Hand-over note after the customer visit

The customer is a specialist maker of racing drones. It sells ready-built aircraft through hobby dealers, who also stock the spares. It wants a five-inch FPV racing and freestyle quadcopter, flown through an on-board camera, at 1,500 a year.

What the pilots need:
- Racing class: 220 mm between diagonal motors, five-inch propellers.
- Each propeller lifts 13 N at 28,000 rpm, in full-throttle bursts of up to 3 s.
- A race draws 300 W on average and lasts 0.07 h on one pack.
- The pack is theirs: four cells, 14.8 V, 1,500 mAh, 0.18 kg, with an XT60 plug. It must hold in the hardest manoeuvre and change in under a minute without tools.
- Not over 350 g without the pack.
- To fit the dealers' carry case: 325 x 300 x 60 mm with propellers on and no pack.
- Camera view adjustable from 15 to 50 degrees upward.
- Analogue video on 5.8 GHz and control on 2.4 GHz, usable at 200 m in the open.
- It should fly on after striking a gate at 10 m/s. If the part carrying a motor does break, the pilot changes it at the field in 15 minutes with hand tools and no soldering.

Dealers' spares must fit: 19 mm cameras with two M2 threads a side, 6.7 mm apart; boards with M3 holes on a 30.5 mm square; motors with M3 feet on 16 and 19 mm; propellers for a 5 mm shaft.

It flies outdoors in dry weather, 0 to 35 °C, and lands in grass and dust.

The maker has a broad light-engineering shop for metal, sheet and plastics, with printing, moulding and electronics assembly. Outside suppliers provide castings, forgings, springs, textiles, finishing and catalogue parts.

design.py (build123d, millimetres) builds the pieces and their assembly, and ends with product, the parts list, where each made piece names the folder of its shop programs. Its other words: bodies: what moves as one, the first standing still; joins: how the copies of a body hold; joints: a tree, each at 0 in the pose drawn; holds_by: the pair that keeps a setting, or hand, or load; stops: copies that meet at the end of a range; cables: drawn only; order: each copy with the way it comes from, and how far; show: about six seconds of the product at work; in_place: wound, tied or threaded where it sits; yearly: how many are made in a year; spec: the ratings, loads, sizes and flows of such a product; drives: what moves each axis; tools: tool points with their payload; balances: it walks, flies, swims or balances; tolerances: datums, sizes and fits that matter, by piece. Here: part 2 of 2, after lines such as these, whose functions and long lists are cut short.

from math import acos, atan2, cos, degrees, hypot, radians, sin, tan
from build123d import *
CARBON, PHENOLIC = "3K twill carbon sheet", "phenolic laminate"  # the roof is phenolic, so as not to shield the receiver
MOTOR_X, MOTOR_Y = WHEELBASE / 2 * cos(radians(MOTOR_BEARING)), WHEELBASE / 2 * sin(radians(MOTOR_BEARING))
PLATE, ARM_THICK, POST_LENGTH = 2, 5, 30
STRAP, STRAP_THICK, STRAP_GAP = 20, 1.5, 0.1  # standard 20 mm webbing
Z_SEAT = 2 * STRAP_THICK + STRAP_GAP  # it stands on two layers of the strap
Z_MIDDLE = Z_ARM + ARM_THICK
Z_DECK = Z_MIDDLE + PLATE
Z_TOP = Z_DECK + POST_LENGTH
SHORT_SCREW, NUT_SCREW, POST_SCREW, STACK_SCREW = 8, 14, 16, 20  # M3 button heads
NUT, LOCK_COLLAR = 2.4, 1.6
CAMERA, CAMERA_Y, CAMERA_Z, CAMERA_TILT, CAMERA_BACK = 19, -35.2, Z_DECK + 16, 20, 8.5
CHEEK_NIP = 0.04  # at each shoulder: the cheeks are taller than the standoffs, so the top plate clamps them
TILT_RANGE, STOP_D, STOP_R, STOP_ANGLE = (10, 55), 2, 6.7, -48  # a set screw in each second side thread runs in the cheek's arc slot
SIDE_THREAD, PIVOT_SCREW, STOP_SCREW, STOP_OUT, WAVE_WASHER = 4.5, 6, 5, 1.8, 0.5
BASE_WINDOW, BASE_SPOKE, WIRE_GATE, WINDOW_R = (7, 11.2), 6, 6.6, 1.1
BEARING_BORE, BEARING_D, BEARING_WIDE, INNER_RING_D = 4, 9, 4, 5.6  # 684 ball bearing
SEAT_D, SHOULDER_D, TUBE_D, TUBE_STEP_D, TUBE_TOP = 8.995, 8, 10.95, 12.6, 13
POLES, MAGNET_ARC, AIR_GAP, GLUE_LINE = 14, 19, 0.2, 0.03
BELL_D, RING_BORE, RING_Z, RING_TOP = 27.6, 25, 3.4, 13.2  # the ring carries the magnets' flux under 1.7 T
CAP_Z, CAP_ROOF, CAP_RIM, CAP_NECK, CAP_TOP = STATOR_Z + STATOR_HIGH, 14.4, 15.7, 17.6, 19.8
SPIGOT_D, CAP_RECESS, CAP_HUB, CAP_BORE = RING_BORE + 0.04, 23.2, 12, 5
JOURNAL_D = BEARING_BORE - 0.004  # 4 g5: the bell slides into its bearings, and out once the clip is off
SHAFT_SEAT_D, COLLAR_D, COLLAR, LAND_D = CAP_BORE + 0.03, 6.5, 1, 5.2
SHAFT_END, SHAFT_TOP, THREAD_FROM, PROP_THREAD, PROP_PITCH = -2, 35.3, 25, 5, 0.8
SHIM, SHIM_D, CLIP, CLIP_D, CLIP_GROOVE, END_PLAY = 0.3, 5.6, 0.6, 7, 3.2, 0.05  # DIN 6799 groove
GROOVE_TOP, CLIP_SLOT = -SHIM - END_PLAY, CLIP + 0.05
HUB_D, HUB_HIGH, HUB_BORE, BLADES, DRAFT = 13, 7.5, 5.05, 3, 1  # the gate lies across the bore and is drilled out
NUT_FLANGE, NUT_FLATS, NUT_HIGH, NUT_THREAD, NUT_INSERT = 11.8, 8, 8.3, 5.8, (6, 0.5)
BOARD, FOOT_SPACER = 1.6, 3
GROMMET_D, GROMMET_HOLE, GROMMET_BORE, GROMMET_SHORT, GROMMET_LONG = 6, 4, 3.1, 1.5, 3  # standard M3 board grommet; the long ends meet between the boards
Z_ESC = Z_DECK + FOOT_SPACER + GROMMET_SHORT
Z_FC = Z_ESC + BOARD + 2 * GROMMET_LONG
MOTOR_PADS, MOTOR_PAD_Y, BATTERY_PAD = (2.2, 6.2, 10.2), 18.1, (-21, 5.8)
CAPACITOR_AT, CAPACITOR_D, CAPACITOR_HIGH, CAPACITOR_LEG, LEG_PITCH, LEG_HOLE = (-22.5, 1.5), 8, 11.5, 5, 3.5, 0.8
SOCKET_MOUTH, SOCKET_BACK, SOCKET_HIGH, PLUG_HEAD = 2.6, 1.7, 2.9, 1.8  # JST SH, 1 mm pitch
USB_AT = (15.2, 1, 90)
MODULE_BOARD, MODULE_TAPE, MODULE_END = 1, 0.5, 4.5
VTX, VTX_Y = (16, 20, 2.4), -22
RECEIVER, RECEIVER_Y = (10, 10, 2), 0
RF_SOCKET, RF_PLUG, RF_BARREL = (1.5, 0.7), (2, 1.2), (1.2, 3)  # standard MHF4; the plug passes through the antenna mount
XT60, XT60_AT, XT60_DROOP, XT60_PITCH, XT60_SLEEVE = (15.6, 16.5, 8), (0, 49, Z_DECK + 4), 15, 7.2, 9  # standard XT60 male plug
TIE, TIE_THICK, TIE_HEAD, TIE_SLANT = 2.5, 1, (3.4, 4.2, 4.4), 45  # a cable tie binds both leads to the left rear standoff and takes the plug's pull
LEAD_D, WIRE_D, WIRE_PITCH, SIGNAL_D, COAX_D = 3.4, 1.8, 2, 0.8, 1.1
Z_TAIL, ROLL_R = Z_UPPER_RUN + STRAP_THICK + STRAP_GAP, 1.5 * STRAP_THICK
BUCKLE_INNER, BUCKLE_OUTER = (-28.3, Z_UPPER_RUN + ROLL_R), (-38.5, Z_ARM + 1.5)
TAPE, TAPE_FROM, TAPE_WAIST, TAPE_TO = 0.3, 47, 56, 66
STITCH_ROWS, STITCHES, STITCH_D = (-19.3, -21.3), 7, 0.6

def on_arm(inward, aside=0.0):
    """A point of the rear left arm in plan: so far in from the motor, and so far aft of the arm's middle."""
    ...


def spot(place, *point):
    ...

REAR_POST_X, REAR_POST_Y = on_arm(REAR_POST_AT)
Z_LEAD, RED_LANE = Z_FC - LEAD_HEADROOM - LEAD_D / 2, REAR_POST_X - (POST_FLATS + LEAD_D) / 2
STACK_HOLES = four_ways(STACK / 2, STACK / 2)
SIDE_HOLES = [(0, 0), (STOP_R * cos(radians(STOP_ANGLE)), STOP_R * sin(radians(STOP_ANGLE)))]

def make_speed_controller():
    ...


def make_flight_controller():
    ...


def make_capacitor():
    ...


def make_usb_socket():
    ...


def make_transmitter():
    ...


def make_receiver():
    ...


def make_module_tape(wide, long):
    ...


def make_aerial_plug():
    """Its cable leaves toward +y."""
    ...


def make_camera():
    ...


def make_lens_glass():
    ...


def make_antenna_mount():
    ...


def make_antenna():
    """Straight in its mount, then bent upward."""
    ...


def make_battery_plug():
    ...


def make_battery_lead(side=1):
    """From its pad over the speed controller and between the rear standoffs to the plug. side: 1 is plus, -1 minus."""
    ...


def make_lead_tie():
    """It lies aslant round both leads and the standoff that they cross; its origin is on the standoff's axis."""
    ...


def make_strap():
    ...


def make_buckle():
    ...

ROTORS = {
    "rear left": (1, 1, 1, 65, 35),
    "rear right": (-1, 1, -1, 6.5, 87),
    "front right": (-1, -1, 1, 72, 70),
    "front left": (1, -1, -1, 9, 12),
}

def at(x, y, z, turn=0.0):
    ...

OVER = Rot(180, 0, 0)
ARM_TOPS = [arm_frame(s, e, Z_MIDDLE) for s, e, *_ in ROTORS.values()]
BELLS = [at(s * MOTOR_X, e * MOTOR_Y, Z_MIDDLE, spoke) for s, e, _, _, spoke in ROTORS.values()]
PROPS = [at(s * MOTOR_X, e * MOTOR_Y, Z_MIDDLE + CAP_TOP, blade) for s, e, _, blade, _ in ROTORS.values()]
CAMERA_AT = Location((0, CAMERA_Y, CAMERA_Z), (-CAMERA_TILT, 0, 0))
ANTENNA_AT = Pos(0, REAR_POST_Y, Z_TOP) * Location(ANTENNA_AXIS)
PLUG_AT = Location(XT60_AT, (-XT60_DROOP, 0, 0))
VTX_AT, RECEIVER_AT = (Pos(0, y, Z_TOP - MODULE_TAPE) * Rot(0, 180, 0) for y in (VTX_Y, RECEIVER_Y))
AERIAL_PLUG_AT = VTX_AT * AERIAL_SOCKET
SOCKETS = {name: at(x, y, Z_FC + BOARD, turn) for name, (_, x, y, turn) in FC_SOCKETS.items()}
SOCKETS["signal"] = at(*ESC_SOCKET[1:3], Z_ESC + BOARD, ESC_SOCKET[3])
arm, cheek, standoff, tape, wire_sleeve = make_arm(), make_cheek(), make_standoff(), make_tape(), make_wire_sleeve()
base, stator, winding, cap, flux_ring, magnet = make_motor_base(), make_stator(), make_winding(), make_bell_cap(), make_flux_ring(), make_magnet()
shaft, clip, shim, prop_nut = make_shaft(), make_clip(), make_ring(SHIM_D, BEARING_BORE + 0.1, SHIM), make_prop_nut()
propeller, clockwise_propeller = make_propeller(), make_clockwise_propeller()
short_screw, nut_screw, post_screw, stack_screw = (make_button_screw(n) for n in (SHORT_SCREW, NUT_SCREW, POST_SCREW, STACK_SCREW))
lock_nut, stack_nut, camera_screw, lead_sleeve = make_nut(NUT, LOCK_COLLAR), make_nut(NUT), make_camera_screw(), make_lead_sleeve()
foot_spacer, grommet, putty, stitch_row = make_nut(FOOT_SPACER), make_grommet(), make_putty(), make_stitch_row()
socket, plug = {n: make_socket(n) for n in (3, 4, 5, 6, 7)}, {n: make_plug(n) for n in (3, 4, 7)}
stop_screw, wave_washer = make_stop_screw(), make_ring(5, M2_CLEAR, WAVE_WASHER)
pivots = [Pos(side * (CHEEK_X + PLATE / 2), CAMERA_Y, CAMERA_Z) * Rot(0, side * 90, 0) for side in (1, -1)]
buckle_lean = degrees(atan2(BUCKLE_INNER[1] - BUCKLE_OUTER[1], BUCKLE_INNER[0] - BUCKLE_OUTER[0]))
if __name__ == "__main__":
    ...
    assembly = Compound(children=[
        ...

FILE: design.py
        *[place * Rot(0, 0, k * 360 / POLES - MAGNET_ARC / 2) * magnet for place in BELLS for k in range(POLES)],  # Rotor magnet
        *[place * putty for place in BELLS],  # Balancing putty
        *[place * shaft for place in BELLS[::2]],  # Motor shaft
        *[place * shaft for place in BELLS[1::2]],  # Left-hand motor shaft
        *[place * Pos(0, 0, GROOVE_TOP) * shim for place in BELLS],  # Shim washer
        *[place * Pos(0, 0, GROOVE_TOP - CLIP) * clip for place in BELLS],  # Shaft clip
        *[place * propeller for place in PROPS[::2]],  # Propeller CCW
        *[place * clockwise_propeller for place in PROPS[1::2]],  # Propeller CW
        *[place * Pos(0, 0, HUB_HIGH) * prop_nut for place in PROPS[::2]],  # Silver lock nut
        *[place * Pos(0, 0, HUB_HIGH) * prop_nut for place in PROPS[1::2]],  # Black lock nut
        *[at(x, y, Z_MIDDLE) * OVER * stack_screw for x, y in STACK_HOLES],  # Stack screw
        *[at(x, y, Z_DECK) * foot_spacer for x, y in STACK_HOLES],  # Threaded spacer
        *[at(x, y, Z_ESC) * grommet for x, y in STACK_HOLES],  # Board grommet
        *[at(x, y, Z_FC + BOARD) * OVER * grommet for x, y in STACK_HOLES],  # Board grommet
        *[at(x, y, Z_FC + BOARD + GROMMET_SHORT, 30) * stack_nut for x, y in STACK_HOLES],  # Stack nut
        at(0, 0, Z_ESC) * make_speed_controller(),  # Speed controller board-1
        at(*CAPACITOR_AT, Z_ESC + BOARD) * make_capacitor(),  # Capacitor-1
        at(0, 0, Z_FC) * make_flight_controller(),  # Flight controller board-1
        at(*USB_AT[:2], Z_FC + BOARD, USB_AT[2]) * make_usb_socket(),  # USB socket-1
        *[SOCKETS[name] * socket[7] for name in ("signal", "esc")],  # Seven-way socket
        SOCKETS["gps"] * socket[6],  # Six-way socket-1
        SOCKETS["lights"] * socket[5],  # Five-way socket-1
        *[SOCKETS[name] * socket[4] for name in ("video", "radio", "uart")],  # Four-way socket
        SOCKETS["camera"] * socket[3],  # Three-way socket-1
        *[SOCKETS[name] * plug[7] for name in ("signal", "esc")],  # Seven-way plug
        *[SOCKETS[name] * plug[4] for name in ("video", "radio")],  # Four-way plug
        SOCKETS["camera"] * plug[3],  # Three-way plug-1
        at(0, VTX_Y, Z_TOP - MODULE_TAPE) * make_module_tape(*VTX[:2]),  # Thermal pad-1
        VTX_AT * make_transmitter(),  # Video transmitter-1
        AERIAL_PLUG_AT * make_aerial_plug(),  # Aerial plug-1
        at(0, RECEIVER_Y, Z_TOP - MODULE_TAPE) * make_module_tape(*RECEIVER[:2]),  # Receiver tape-1
        RECEIVER_AT * make_receiver(),  # Radio receiver-1
        CAMERA_AT * make_camera(),  # Camera-1
        CAMERA_AT * make_lens_glass(),  # Camera lens-1
        *[place * wave_washer for place in pivots],  # Camera wave washer
        *[place * Pos(0, 0, WAVE_WASHER) * camera_screw for place in pivots],  # Camera screw
        *[CAMERA_AT * Pos(side * (CAMERA / 2 + STOP_OUT), *SIDE_HOLES[1]) * Rot(0, side * 90, 0) * stop_screw for side in (1, -1)],  # Tilt stop screw with nylon patch
        at(0, REAR_POST_Y, Z_TOP) * make_antenna_mount(),  # Antenna mount-1
        ANTENNA_AT * make_antenna(),  # Video antenna-1
        PLUG_AT * make_battery_plug(),  # Battery plug-1
        Location() * make_battery_lead(1),  # Red battery lead-1
        Location() * make_battery_lead(-1),  # Black battery lead-1
        PLUG_AT * Pos(XT60_PITCH / 2, 0, 0) * Rot(90, 0, 0) * lead_sleeve,  # Red lead sleeve-1
        PLUG_AT * Pos(-XT60_PITCH / 2, 0, 0) * Rot(90, 0, 0) * lead_sleeve,  # Black lead sleeve-1
        Location((REAR_POST_X, REAR_POST_Y, Z_LEAD), (-TIE_SLANT, 0, 0)) * make_lead_tie(),  # Cable tie-1
        *[place * Pos(0, 0, -ARM_THICK) * tape for place in ARM_TOPS],  # Tape wrap
        *[place * wire_sleeve for place in ARM_TOPS],  # Wire sleeve
        Location() * make_strap(),  # Battery strap-1
        *[at(x, 0, Z_TAIL + STRAP_THICK / 2) * stitch_row for x in STITCH_ROWS],  # Strap seam
        Location((BUCKLE_INNER[0], 0, BUCKLE_INNER[1]), (0, -buckle_lean, 0)) * make_buckle(),  # Strap buckle-1
    ])


def copies(name, count, first=1):
    return [f"{name}-{k}" for k in range(first, first + count)]


def made(folder, material, finish, **more):
    return {"folder": folder, "material": material, "finish": finish, **more}


def bought(name, material, finish, grams, **more):
    return {"bought": name, "material": material, "finish": finish, "grams": grams, **more}


def thread(male, d, pitch, start, end, **more):
    return {"male": male, "d": d, "pitch": pitch, "from": start, "to": end, **more}


def limits(datums, *fits):
    """The tolerances of a turned piece. Each fit: diameter, height, ISO band."""
    return {"general": "ISO 2768-fH", "datums": datums, "features": [{"at": [d / 2, 0, z], "size": band} for d, z, band in fits]}


def rotor_copies(k):
    """Shaft, propeller and nut of rotor k: the anticlockwise ones have right-hand threads."""
    names = ("Motor shaft", "Propeller CCW", "Silver lock nut") if k % 2 else ("Left-hand motor shaft", "Propeller CW", "Black lock nut")
    return [f"{name}-{(k + 1) // 2}" for name in names]


def magnets(k):
    return copies("Rotor magnet", POLES, (k - 1) * POLES + 1)


def rotor_body(k):
    return [f"Bell cap-{k}", f"Rotor flux ring-{k}", *rotor_copies(k), *magnets(k), f"Balancing putty-{k}", *copies("Bearing inner ring", 2, 2 * k - 1), f"Shim washer-{k}", f"Shaft clip-{k}"]


def motor_joins(k):
    return [
        *[[ring, f"Motor base-{k}", "press"] for ring in copies("Bearing outer ring", 2, 2 * k - 1)],  # a light press, with retaining compound
        [f"Motor stator-{k}", f"Motor base-{k}", "glue"],
        [rotor_copies(k)[0], f"Bell cap-{k}", "press"],
        [f"Rotor flux ring-{k}", f"Bell cap-{k}", "press"],  # pressed and bonded with the magnets' epoxy
        *[[magnet, f"Rotor flux ring-{k}", "glue"] for magnet in magnets(k)],
        [f"Balancing putty-{k}", f"Rotor flux ring-{k}", "glue"],
        [f"Tape wrap-{k}", f"Arm-{k}", "glue"],  # by its own adhesive
    ]


def put(names, way=(0, 0, 1), travel=30):
    return {"put": names if isinstance(names, list) else [names], "from": [round(v, 4) for v in way], "travel": travel}


def way_of(place, way):
    return tuple((place * Pos(*way)).position - place.position)


BELOW = (0, 0, -1)


def motor_steps(k):
    bearing = [[f"Bearing outer ring-{n}", f"Bearing inner ring-{n}"] for n in (2 * k - 1, 2 * k)]
    bell = [{"put": [f"Bell cap-{k}"]}, put(rotor_copies(k)[0], BELOW, 40), put(f"Rotor flux ring-{k}", BELOW), put(magnets(k), BELOW), put(f"Balancing putty-{k}", BELOW)]
    motor = [
        {"put": [f"Motor base-{k}"]},
        put(bearing[0], BELOW, 10),
        put(bearing[1], travel=10),
        put([f"Motor stator-{k}", f"Stator winding-{k}"], travel=15),
        put(f"@bell {k}"),
        put(f"Shim washer-{k}", BELOW, 10),
        put(f"Shaft clip-{k}", way_of(BELLS[k - 1], (-1, 0, 0)), 20),
    ]
    return [{"group": f"bell {k}", "steps": bell}, {"group": f"motor {k}", "steps": motor}, put(f"@motor {k}"), put(copies("Motor screw with thread lock", 2, 2 * k - 1), BELOW, 12)]


def plugged(plug, socket):
    return put(plug, way_of(SOCKETS[socket], (0, -1, 0)), 6)


def cable(d, colour, *corners):
    """A wire on the frame round corners (x, y, z), or (body, x, y, z), each bent as widely as its legs allow."""
    bodies = [corner[0] if len(corner) == 4 else "frame" for corner in corners]
    spots = [Vector(*corner[-3:]) for corner in corners]
    legs = [b - a for a, b in zip(spots, spots[1:])]
    ways = [leg.normalized() for leg in legs]
    turns = [0, *[tan(radians(a.get_angle(b)) / 2) for a, b in zip(ways, ways[1:])], 0]
    radii = [leg.length / (before + after + 0.001) for leg, before, after in zip(legs, turns, turns[1:])]
    points = [(bodies[0], spots[0], ways[0])]
    for k in range(1, len(legs)):
        reach = turns[k] * min(radii[k - 1], radii[k])
        points += [(bodies[k], spots[k] - ways[k - 1] * reach, ways[k - 1]), (bodies[k], spots[k] + ways[k] * reach, ways[k])]
    points = points[:1] + [b for a, b in zip(points, points[1:]) if min((b[1] - a[1]).length, (b[1] - spots[-1]).length) > 0.4] + [(bodies[-1], spots[-1], ways[-1])]
    points = [a for a, b in zip(points, points[1:]) if a[0] == b[0]] + points[-1:]  # it hangs free from one body to the next
    return {"d": d, "finish": f"{colour} plastic", "through": [[body, [round(v, 2) for v in point], [round(v, 3) for v in way]] for body, point, way in points]}


Z_PAD = Z_ESC + BOARD + WIRE_D / 2
ROOT_WAYS = {  # for each end and wire: its place aside where it leaves the tape, its way (x, y, height over the middle plate) on the left, and its pad
    -1: [
        (-1.8, [(25.2, -33.1, 1.9), (19.6, -26, 3.1), (11, -26, 3.7), (2.4, -25, 7.2)], 0),
        (0.9, [(26.1, -30.1, 1), (20.8, -24.6, 3.3), (12.9, -25.9, 6), (4.9, -24.2, 7.5)], 1),
        (3, [(28.2, -29.8, 0.8), (22.8, -23.6, 4.2), (18, -21.6, 7.3), (13, -20.5, 7.6)], 2),
    ],
    1: [
        (3.5, [(18, 39.8, 1.5), (9.5, 36, 1.6), (3, 30.4, 2.2), (2.2, 23, 7)], 0),
        (1.3, [(19.6, 38.5, 1.6), (14, 34, 2.2), (12.1, 26, 3.6), (9.6, 21.2, 7.1)], 1),
        (-2.6, [(24.2, 31, 1.4), (18.2, 26.6, 3), (13.2, 22.5, 7.1)], 2),
    ],
}
RIBBON_WAYS = {  # at each corner: the ribbon's middle (x, y, height over the middle plate), and the step from wire to wire
    "esc": [(-22.2, -7.5, 15.5, 0, -1, -0.2), (-22.3, -9.2, 9.6, 0.3, -0.8, 0), (-15, -9.6, 9.6, 0, -0.55, -0.45), (-10, -10.8, 9.8, 0, -0.8, -0.2), (-2, -10.8, 9.4, 0, 0, -0.7), (9, -10.2, 9.2, 0, 0.85, -0.2), (16, -8, 9.2, 0.1, 0.9, 0.1), (23.3, -7.8, 10.1, -0.2, 0.8, 0.5), (23.3, 0.3, 7.8, 0.1, 1.2, 0.4)],
    "video": [(-0.5, -21.8, 15.2, 1, 0, 0), (-1, -21.8, 20.4, 1, 0, 0)],
    "radio": [(7.5, -21.8, 15.2, 1, 0, 0), (6.5, -21.8, 21, 1, 0, 0), (3, -12, 23.5, 1, 0, 0)],
    "camera": [(-8, -21.7, 15.2, 1, 0, 0), (-8, -21.7, 25, 1, 0, -1), (3.5, -21.7, 25, -1, 0, -1)],
}


def over_deck(*points):
    return [(x, y, Z_DECK + z) for x, y, z in points]


def motor_wires(side, end):
    wires = []
    for n, (aside, way, pad) in enumerate(ROOT_WAYS[end]):
        lane = (n - 1) * WIRE_PITCH * -end
        along = [(8.6, lane, 2.8), (12.5, lane, 1.45), (25, lane, 1.45), (32, lane, 1), (TAPE_WAIST, lane, 1), (TAPE_TO, aside, PLATE + 0.9)]
        points = [(on_arm(inward, end * v)[0], end * on_arm(inward, end * v)[1], Z_MIDDLE + z) for inward, v, z in along]
        points += [*over_deck(*way), (MOTOR_PADS[pad], end * MOTOR_PAD_Y, Z_PAD)]
        wires.append(cable(WIRE_D, "black", *[(side * x, y, z) for x, y, z in points]))
    return wires


def at_plug(name, aside):
    return spot(SOCKETS[name], aside, -SOCKET_MOUTH - PLUG_HEAD, 1.5)


def ribbon(name, colours, ends):
    """Wires side by side from a plug of the flight controller, pin 1 first. ends: the last corners of the wire so far aside."""
    wires = []
    for n, colour in enumerate(colours):
        aside = n - (len(colours) - 1) / 2
        way = over_deck(*[(x + aside * dx, y + aside * dy, z + aside * dz) for x, y, z, dx, dy, dz in RIBBON_WAYS[name]])
        wires.append(cable(SIGNAL_D, colour, at_plug(name, aside), *way, *ends(aside)))
    return wires


def coax_way():
    """From the transmitter's plug, past the receiver on the side away from its antenna, to the video antenna."""
    start = [spot(AERIAL_PLUG_AT, 0, RF_BARREL[1] + reach, RF_PLUG[1] / 2 + 0.05) for reach in (0, 2.5)]
    return [*start, *[spot(RECEIVER_AT, 3, y, RECEIVER[2] + 2) for y in (-2, 7)], *[spot(ANTENNA_AT, 0, 0, z) for z in (-9, -1)]]


ROTOR_AXES = [[s * MOTOR_X, e * MOTOR_Y, Z_MIDDLE] for s, e, *_ in ROTORS.values()]
MOTOR_NUMBERS = range(1, len(ROTORS) + 1)
BLACK, CARBON_LOOK, ANODISED, CLEAR_YELLOW = "black plastic", "#2e2f31 plastic", "#232426 anodised", "#e9f25a plastic"
STATOR = "wound stator 2207 2400KV, 12 slots, of a sensorless brushless motor, 35 A"
CAMERA_UNIT = "micro FPV camera 19 mm, 5 V 0.6 W, two M2 brass inserts a side"
STOP = "Tilt stop screw with nylon patch"
SHAFT_THREAD = ([0, 0, SHAFT_TOP], [0, 0, THREAD_FROM])
THRUST = 13  # newtons from each propeller at full throttle
FC, ESC = "Flight controller board-1", "Speed controller board-1"
FC_PARTS = ["USB socket-1", "Seven-way socket-2", "Six-way socket-1", "Five-way socket-1", *copies("Four-way socket", 3), "Three-way socket-1"]
PLUGS = {"signal": ("Seven-way plug-1", "Seven-way socket-1"), "esc": ("Seven-way plug-2", "Seven-way socket-2"), "video": ("Four-way plug-1", "Four-way socket-1"), "radio": ("Four-way plug-2", "Four-way socket-2"), "camera": ("Three-way plug-1", "Three-way socket-1")}
LEADS = ["Red battery lead-1", "Black battery lead-1"]
WAYS = {3: "Three", 4: "Four", 5: "Five", 6: "Six", 7: "Seven"}

product = {
    "name": "FPV racing quadcopter drone",
    "yearly": 1500,
    "balances": True,
    "pieces": {
        "Bottom plate": made("bottom_plate", CARBON, CARBON_LOOK),
        "Middle plate": made("middle_plate", CARBON, CARBON_LOOK),
        "Top plate": made("top_plate", PHENOLIC, "#3c3d40 plastic"),
        "Arm": made("arm", CARBON, CARBON_LOOK),
        "Camera cheek": made("camera_cheek", CARBON, CARBON_LOOK),
        "Standoff": made("standoff", "aluminium 6061-T6", ANODISED),
        "Motor base": made("motor_base", "aluminium 7075-T6", ANODISED),
        "Bell cap": made("bell_cap", "aluminium 7075-T6", ANODISED),
        "Rotor flux ring": made("flux_ring", "mild steel S235", "#2b2c2e paint"),
        "Motor shaft": made("motor_shaft", "stainless steel 420", "stainless steel", threads=[thread(True, PROP_THREAD, PROP_PITCH, *SHAFT_THREAD)]),
        "Left-hand motor shaft": made("motor_shaft_left", "stainless steel 420", "stainless steel", threads=[thread(True, PROP_THREAD, PROP_PITCH, *SHAFT_THREAD, left=True)]),
        "Propeller CCW": made("propeller_ccw", "PC", CLEAR_YELLOW),
        "Propeller CW": made("propeller_cw", "PC", CLEAR_YELLOW),
        "Speed controller board": made("speed_controller", "FR4", BLACK),
        "Flight controller board": made("flight_controller", "FR4", BLACK),
        "Antenna mount": made("antenna_mount", "TPU", "#2f86dc plastic"),
        "Battery pad": made("battery_pad", "rubber CR", "black rubber"),  # self-adhesive sheet, Shore 50A
        "Battery strap": made("battery_strap", "fabric", "#262626 fabric"),  # hook-and-loop webbing, which closes on itself round the pack
        "Arm screw": {"bought": f"ISO7380 M3x{NUT_SCREW}", "finish": "blackened steel"},
        "Standoff screw with thread lock": {"bought": f"ISO7380 M3x{POST_SCREW}", "finish": "blackened steel"},
        "Top screw with thread lock": {"bought": f"ISO7380 M3x{SHORT_SCREW}", "finish": "blackened steel"},
        "Motor screw with thread lock": {"bought": f"ISO7380 M3x{SHORT_SCREW}", "finish": "blackened steel"},
        "Stack screw": {"bought": f"ISO7380 M3x{STACK_SCREW}", "finish": "zinc steel"},
        "Camera screw": {"bought": f"ISO7045 M2x{PIVOT_SCREW}", "finish": "zinc steel"},
        "Camera wave washer": {"bought": "DIN137 M2", "finish": "blackened steel"},
        STOP: {"bought": f"ISO4026 M2x{STOP_SCREW}", "finish": "blackened steel"},
        "Arm lock nut": {"bought": "ISO10511 M3", "finish": "zinc steel"},
        "Stack nut": bought("nylon nut M3", "PA6", BLACK, 0.06, threads=[thread(False, 3, 0.5, [0, 0, 0], [0, 0, NUT])]),
        "Threaded spacer": bought(f"nylon hexagon spacer M3 x {FOOT_SPACER}, tapped through", "PA6", BLACK, 0.07, threads=[thread(False, 3, 0.5, [0, 0, 0], [0, 0, FOOT_SPACER])]),
        "Board grommet": bought(f"silicone vibration grommet M3 for a {GROMMET_HOLE} mm hole, Shore 40A", "silicone", "black rubber", 0.12),
        "Silver lock nut": bought("flanged nylon-insert lock nut M5", "aluminium", "aluminium", 0.9, threads=[thread(False, PROP_THREAD, PROP_PITCH, [0, 0, 0], [0, 0, NUT_THREAD])]),
        "Black lock nut": bought("flanged nylon-insert lock nut M5, left-hand", "aluminium", ANODISED, 0.9, threads=[thread(False, PROP_THREAD, PROP_PITCH, [0, 0, 0], [0, 0, NUT_THREAD], left=True)]),
        "Motor stator": bought(STATOR, "electrical steel M270-35A", "#2c3026 paint", 9.3),
        "Stator winding": bought(STATOR, "copper", "copper", 3.9),
        "Rotor magnet": bought("neodymium arc magnet N52SH 7 x 3.9 x 1.3", "neodymium", "nickel", 0.26),
        "Balancing putty": bought("epoxy balancing putty", "resin", "#3a62b0 plastic", 0.005),
        "Bearing outer ring": {"bought": "BEARING 684"},  # 684ZZ, with shields and C3 clearance
        "Bearing inner ring": {"bought": "BEARING 684"},
        "Shim washer": bought(f"brass shim washer 4 x {SHIM_D} x {SHIM}", "brass", "brass", 0.03),  # picked from 0.2 to 0.4 thick to set the end play
        "Shaft clip": {"bought": f"DIN6799 {CLIP_GROOVE}"},
        "Capacitor": bought("low-ESR electrolytic capacitor 470 uF 25 V, 8 x 11.5", "aluminium", BLACK, 0.9, inside="aluminium"),
        "USB socket": bought("micro USB B socket", "stainless steel", "stainless steel", 0.25),
        **{f"{WAYS[n]}-way socket": bought(f"JST SH socket, {n} ways, 1 A", "PA6", "#f1ecdc plastic", 0.02 * n) for n in (3, 4, 5, 6, 7)},
        **{f"{WAYS[n]}-way plug": bought(f"JST SH keyed plug, {n} ways, 1 A", "PA6", "white plastic", 0.015 * n) for n in (3, 4, 7)},
        "Video transmitter": bought("5.8 GHz video transmitter module with MHF4 socket, 5 V 2 W", "FR4", BLACK, 2.5),  # the flight controller holds it at its lowest power until armed
        "Thermal pad": bought(f"double-sided adhesive thermal pad {MODULE_TAPE} mm, insulating, 1.5 W/mK", "acrylic", "dark grey plastic", 0.3),
        "Radio receiver": bought("2.4 GHz receiver module with ceramic tower antenna, 5 V 0.3 W", "FR4", BLACK, 0.5),  # it is bound to its radio through the flight controller's USB socket
        "Receiver tape": bought(f"double-sided foam tape {MODULE_TAPE} mm", "foam", BLACK, 0.03),
        "Aerial plug": bought("MHF4 coaxial plug, crimped on the antenna's lead", "brass", "brass", 0.02),
        "Camera": bought(CAMERA_UNIT, "ABS", "#1c1c1e plastic", 6, threads=[thread(False, 2, 0.4, [s * CAMERA / 2, *hole], [s * (CAMERA / 2 - SIDE_THREAD), *hole]) for s in (1, -1) for hole in SIDE_HOLES]),
        "Camera lens": bought(CAMERA_UNIT, "glass", "#2a2540 plastic", 0.2),
        "Video antenna": bought("5.8 GHz sleeved dipole antenna", "PVC", BLACK, 1.5),
        "Battery plug": bought("XT60 male plug, 60 A", "PA6", "#f7c832 plastic", 3.5),
        "Red battery lead": bought("red silicone wire 14 AWG, 55 A", "copper", "#d8402e plastic", 2),
        "Black battery lead": bought("black silicone wire 14 AWG, 55 A", "copper", BLACK, 1.7),
        "Red lead sleeve": bought("red heat-shrink sleeve 5 mm", "LDPE", "#d8402e plastic", 0.1),
        "Black lead sleeve": bought("black heat-shrink sleeve 5 mm", "LDPE", BLACK, 0.1),
        "Cable tie": bought(f"nylon cable tie {TIE} x 100, 80 N", "PA6", BLACK, 0.2),
        "Wire sleeve": bought("black heat-shrink sleeve 6 mm", "LDPE", BLACK, 0.1),
        "Tape wrap": bought("PVC insulating tape 19 mm", "PVC", "#1e1e20 plastic", 0.3),
        "Strap seam": bought("polyester sewing thread", "fabric", "#3a3a3c fabric", 0.01),
        "Strap buckle": bought("strap ring for 20 mm webbing", "acetal (POM)", "#303032 plastic", 0.7),
    },
    "bodies": {
        "frame": ["Bottom plate-1"],
        **{f"{name} rotor": rotor_body(k) for k, name in enumerate(ROTORS, 1)},
        "camera": ["Camera-1", "Camera lens-1", *copies("Camera screw", 2), *copies("Camera wave washer", 2), *copies(STOP, 2)],
    },
    "joins": [
        *[join for k in MOTOR_NUMBERS for join in motor_joins(k)],
        *[[part, FC, "solder"] for part in FC_PARTS],
        *[[part, ESC, "solder"] for part in ("Capacitor-1", "Seven-way socket-1")],
        *[[plug, socket, "press"] for plug, socket in PLUGS.values()],  # the series' friction lock, pulled apart by hand
        *[[part, "Thermal pad-1", "glue"] for part in ("Top plate-1", "Video transmitter-1")],
        *[[part, "Receiver tape-1", "glue"] for part in ("Top plate-1", "Radio receiver-1")],
        ["Aerial plug-1", "Video transmitter-1", "press"],  # it clicks on
        ["Battery pad-1", "Bottom plate-1", "glue"],
        *[["Cable tie-1", held, "tie"] for held in ("Standoff-3", *LEADS)],
        *[[seam, "Battery strap-1", "sew"] for seam in copies("Strap seam", 2)],
        *[[f"{colour} lead sleeve-1", f"{colour} battery lead-1", "press"] for colour in ("Red", "Black")],  # shrunk on with hot air
        *[[held, "Antenna mount-1", "press"] for held in ("Video antenna-1", "Standoff-3", "Standoff-4")],
        *[[lead, end, "solder"] for lead in LEADS for end in (ESC, "Battery plug-1")],  # the stripped cores go through the pads' holes and into the plug's cups
        ["Battery strap-1", "Strap buckle-1", "sew"],  # the tail is sewn to the strap itself round the bar, before the strap is threaded
    ],
    "joints": [
        *[{"name": f"{name} propeller", "type": "hinge", "on": "frame", "moves": f"{name} rotor", "at": axis, "axis": [0, 0, rotor[2]]} for (name, rotor), axis in zip(ROTORS.items(), ROTOR_AXES)],
        {"name": "camera tilt", "type": "hinge", "on": "frame", "moves": "camera", "at": [0, CAMERA_Y, CAMERA_Z], "axis": [-1, 0, 0], "range": [a - CAMERA_TILT for a in TILT_RANGE], "holds_by": ["Camera wave washer-1", "Camera cheek-1"]},  # set by hand, then both pivot screws clamp the cheeks between washer and camera
    ],
    "stops": [{"joint": "camera tilt", "at": a - CAMERA_TILT, "between": [f"{STOP}-1", "Camera cheek-1"]} for a in TILT_RANGE],
    # 2400 rpm/V is 4 mN m/A: 15 A lasting and 35 A in bursts; 28,000 rpm with a propeller on four cells
    "drives": [{"joint": f"{name} propeller", "by": [f"Motor stator-{k}", f"Rotor flux ring-{k}"], "rated": 0.06, "peak": 0.14, "speed": 28000 * 6} for k, name in enumerate(ROTORS, 1)],
    "tools": [{"on": "Battery pad-1", "at": [0, 0, Z_SEAT], "payload_kg": 0.18}],  # the flight pack

    # Rails
    #   VBAT 14.8 V, 20 A mean: four-cell pack > XT60 plug > 14 AWG leads > speed controller, with the 470 uF capacitor and a TVS diode; no fuse
    #     two 0.5 mOhm shunts side by side in the return measure it; the flight controller holds it to 55 A lasting and 140 A for 3 s, which warms the leads 65 K
    #   VBAT, 1 A: speed controller > seven-way harness > flight controller
    #   10 V, 0.1 A: the speed controller's regulator > gate drivers and bootstraps
    #   5 V, 2 A: the flight controller's step-down converter > camera, video transmitter, receiver
    #   4.5 V, 0.2 A: the 5 V rail or USB, each through its own diode > the flight controller's 3.3 V regulator alone
    #   3.3 V: one regulator on each board > processors, inertial chip, overlay chip, current amplifier
    # Loads and inputs
    #   each motor: its own processor, gate driver and six 1.7 mOhm MOSFETs on the speed controller > three 20 AWG wires; place from the back-EMF
    #     its bridge loses 0.8 W at 15 A and 4.2 W at 35 A; the processor cuts the power of a hot or stalled bridge
    #   throttle: flight controller > four lines of the seven-way harness; the current's signal comes back on its last line
    #   camera: three-way plug; video transmitter and receiver: four-way plugs; a coaxial cable to the video antenna
    #   stop: the radio's arming switch and the failsafe shut all four bridges; pulling the XT60 plug isolates them
    "cables": [
        *[wire for side, end, *_ in ROTORS.values() for wire in motor_wires(side, end)],
        *ribbon("esc", ("red", "black", "orange", "yellow", "white", "blue", "green"), lambda aside: [at_plug("signal", aside)]),  # pin for pin, with half a twist
        *ribbon("video", ("red", "black", "yellow", "white"), lambda aside: [spot(VTX_AT, 4.5 - aside, VTX[1] / 2 - 1.5, MODULE_BOARD + out) for out in (6.5, 0)]),  # its loop lets the top plate lift
        *ribbon("radio", ("red", "black", "green", "yellow"), lambda aside: [spot(RECEIVER_AT, -3 - aside, -RECEIVER[1] / 2 - out, MODULE_BOARD / 2) for out in (3.5, 0)]),
        *ribbon("camera", ("red", "black", "yellow"), lambda aside: [("camera", *spot(CAMERA_AT, 3.5 - aside, CAMERA_BACK + out, 5)) for out in (4, 0)]),  # its arch is the slack for the tilt
        cable(COAX_D, "black", *coax_way()),
    ],
    "order": [
        {"put": ["Bottom plate-1"]},
        *[put(name) for name in copies("Arm", 4)],
        {"group": "deck", "steps": [{"put": ["Middle plate-1"]}, put(copies("Stack screw", 4), BELOW, 22), put(copies("Threaded spacer", 4))]},
        put("@deck"),
        put(copies("Arm screw", 4), BELOW, 15),
        put(copies("Arm lock nut", 4)),
        put(copies("Standoff screw with thread lock", 4), BELOW, 20),
        put(copies("Standoff", 4)),
        *[step for k in MOTOR_NUMBERS for step in motor_steps(k)],
        put(copies("Wire sleeve", 4), travel=10),  # shrunk on the motor's wires beforehand, and laid down with them
        {"group": "lead", "steps": [{"put": ["Red lead sleeve-1", "Black lead sleeve-1"]}, *[{"put": [lead], "in_place": "threaded"} for lead in LEADS], put("Battery plug-1", way_of(PLUG_AT, (0, 1, 0)), 10)]},
        {"group": "speed controller", "steps": [{"put": [ESC]}, put("Seven-way socket-1"), put(copies("Board grommet", 4), travel=8), put("@lead"), put("Capacitor-1"), plugged(PLUGS["signal"][0], "signal")]},
        put("@speed controller"),
        {"put": ["Cable tie-1"], "in_place": "tied"},
        {"group": "flight controller", "steps": [{"put": [FC]}, put(FC_PARTS), put(copies("Board grommet", 4, 5), BELOW, 8), *[plugged(plug, name) for name, (plug, _) in PLUGS.items() if name != "signal"]]},
        put("@flight controller"),
        put(copies("Stack nut", 4)),
        {"group": "camera", "steps": [{"put": ["Camera-1", "Camera lens-1"]}, *[put(f"{name}-{n}", (side, 0, 0), 10) for n, side in ((1, 1), (2, -1)) for name in (STOP, "Camera cheek", "Camera wave washer", "Camera screw")]]},
        put("@camera", travel=35),
        put("Antenna mount-1"),
        put("Video antenna-1", way_of(ANTENNA_AT, (0, 0, 1)), 15),
        {"group": "top", "steps": [{"put": ["Top plate-1"]}, put(["Thermal pad-1", "Receiver tape-1"], BELOW), put(["Video transmitter-1", "Radio receiver-1"], BELOW), put("Aerial plug-1", BELOW, 5)]},
        put("@top"),
        put(copies("Top screw with thread lock", 4)),
        put("Battery pad-1", BELOW),
        {"put": copies("Tape wrap", 4), "in_place": "wound"},
        put("Strap buckle-1", (-1, 0, 0)),
        {"put": ["Battery strap-1"], "in_place": "threaded"},
        {"put": copies("Strap seam", 2), "in_place": "threaded"},
        put([rotor_copies(k)[1] for k in MOTOR_NUMBERS]),
        put([rotor_copies(k)[2] for k in MOTOR_NUMBERS]),
    ],
    "show": [
        {"move": {"camera tilt": TILT_RANGE[1] - CAMERA_TILT}, "seconds": 1},
        {"move": {f"{name} propeller": 400 for name in ROTORS}, "seconds": 1.5},
        {"move": {f"{name} propeller": 3200 for name in ROTORS}, "seconds": 3, "steady": True},
        {"move": {"camera tilt": 0}, "seconds": 0.8},
    ],
    "tolerances": {
        "Motor base": limits([[0, BASE_WINDOW[0] - 1, 0], [SEAT_D / 2, 0, BEARING_WIDE / 2]], (SEAT_D, BEARING_WIDE / 2, "JS6"), (SEAT_D, TUBE_TOP - BEARING_WIDE / 2, "JS6")),
        "Bell cap": limits([[0, CAP_HUB / 2 - 1, CAP_TOP], [CAP_BORE / 2, 0, CAP_NECK]], (CAP_BORE, CAP_NECK, "H7"), (SPIGOT_D, RING_TOP - 0.4, "js6")),
        "Standoff": {"general": "ISO 2768-fH", "datums": [[2.2, 0, 0]], "features": [{"at": [2.2, 0, POST_LENGTH], "place": 0.03}]},
        "Camera cheek": {"general": "ISO 2768-fH", "datums": [[4, Z_DECK - CHEEK_NIP - CAMERA_Z, PLATE / 2]], "features": [{"at": [-4, Z_TOP + CHEEK_NIP - CAMERA_Z, PLATE / 2], "place": 0.04}]},
        "Rotor flux ring": limits([[(RING_BORE + BELL_D) / 4, 0, RING_TOP], [RING_BORE / 2, 0, CAP_Z]], (RING_BORE, CAP_Z, "JS6")),
        **{name: limits([[JOURNAL_D / 2, 0, TUBE_TOP / 2], [COLLAR_D / 2 - 0.3, 0, CAP_ROOF]], (JOURNAL_D, TUBE_TOP / 2, "h5"), (SHAFT_SEAT_D, CAP_NECK, "js6")) for name in ("Motor shaft", "Left-hand motor shaft")},
    },
    "spec": {
        "grams": 303,
        "volts": 14.8,
        "watts": 300,  # the mean draw of a racing flight
        "run_hours": 0.07,
        "rpm": 28000,
        "loads": [{"on": f"Bell cap-{k}", "newtons": THRUST, "way": [0, 0, 1], "at": [x, y, z + CAP_TOP]} for k, (x, y, z) in enumerate(ROTOR_AXES, 1)],
    },
}
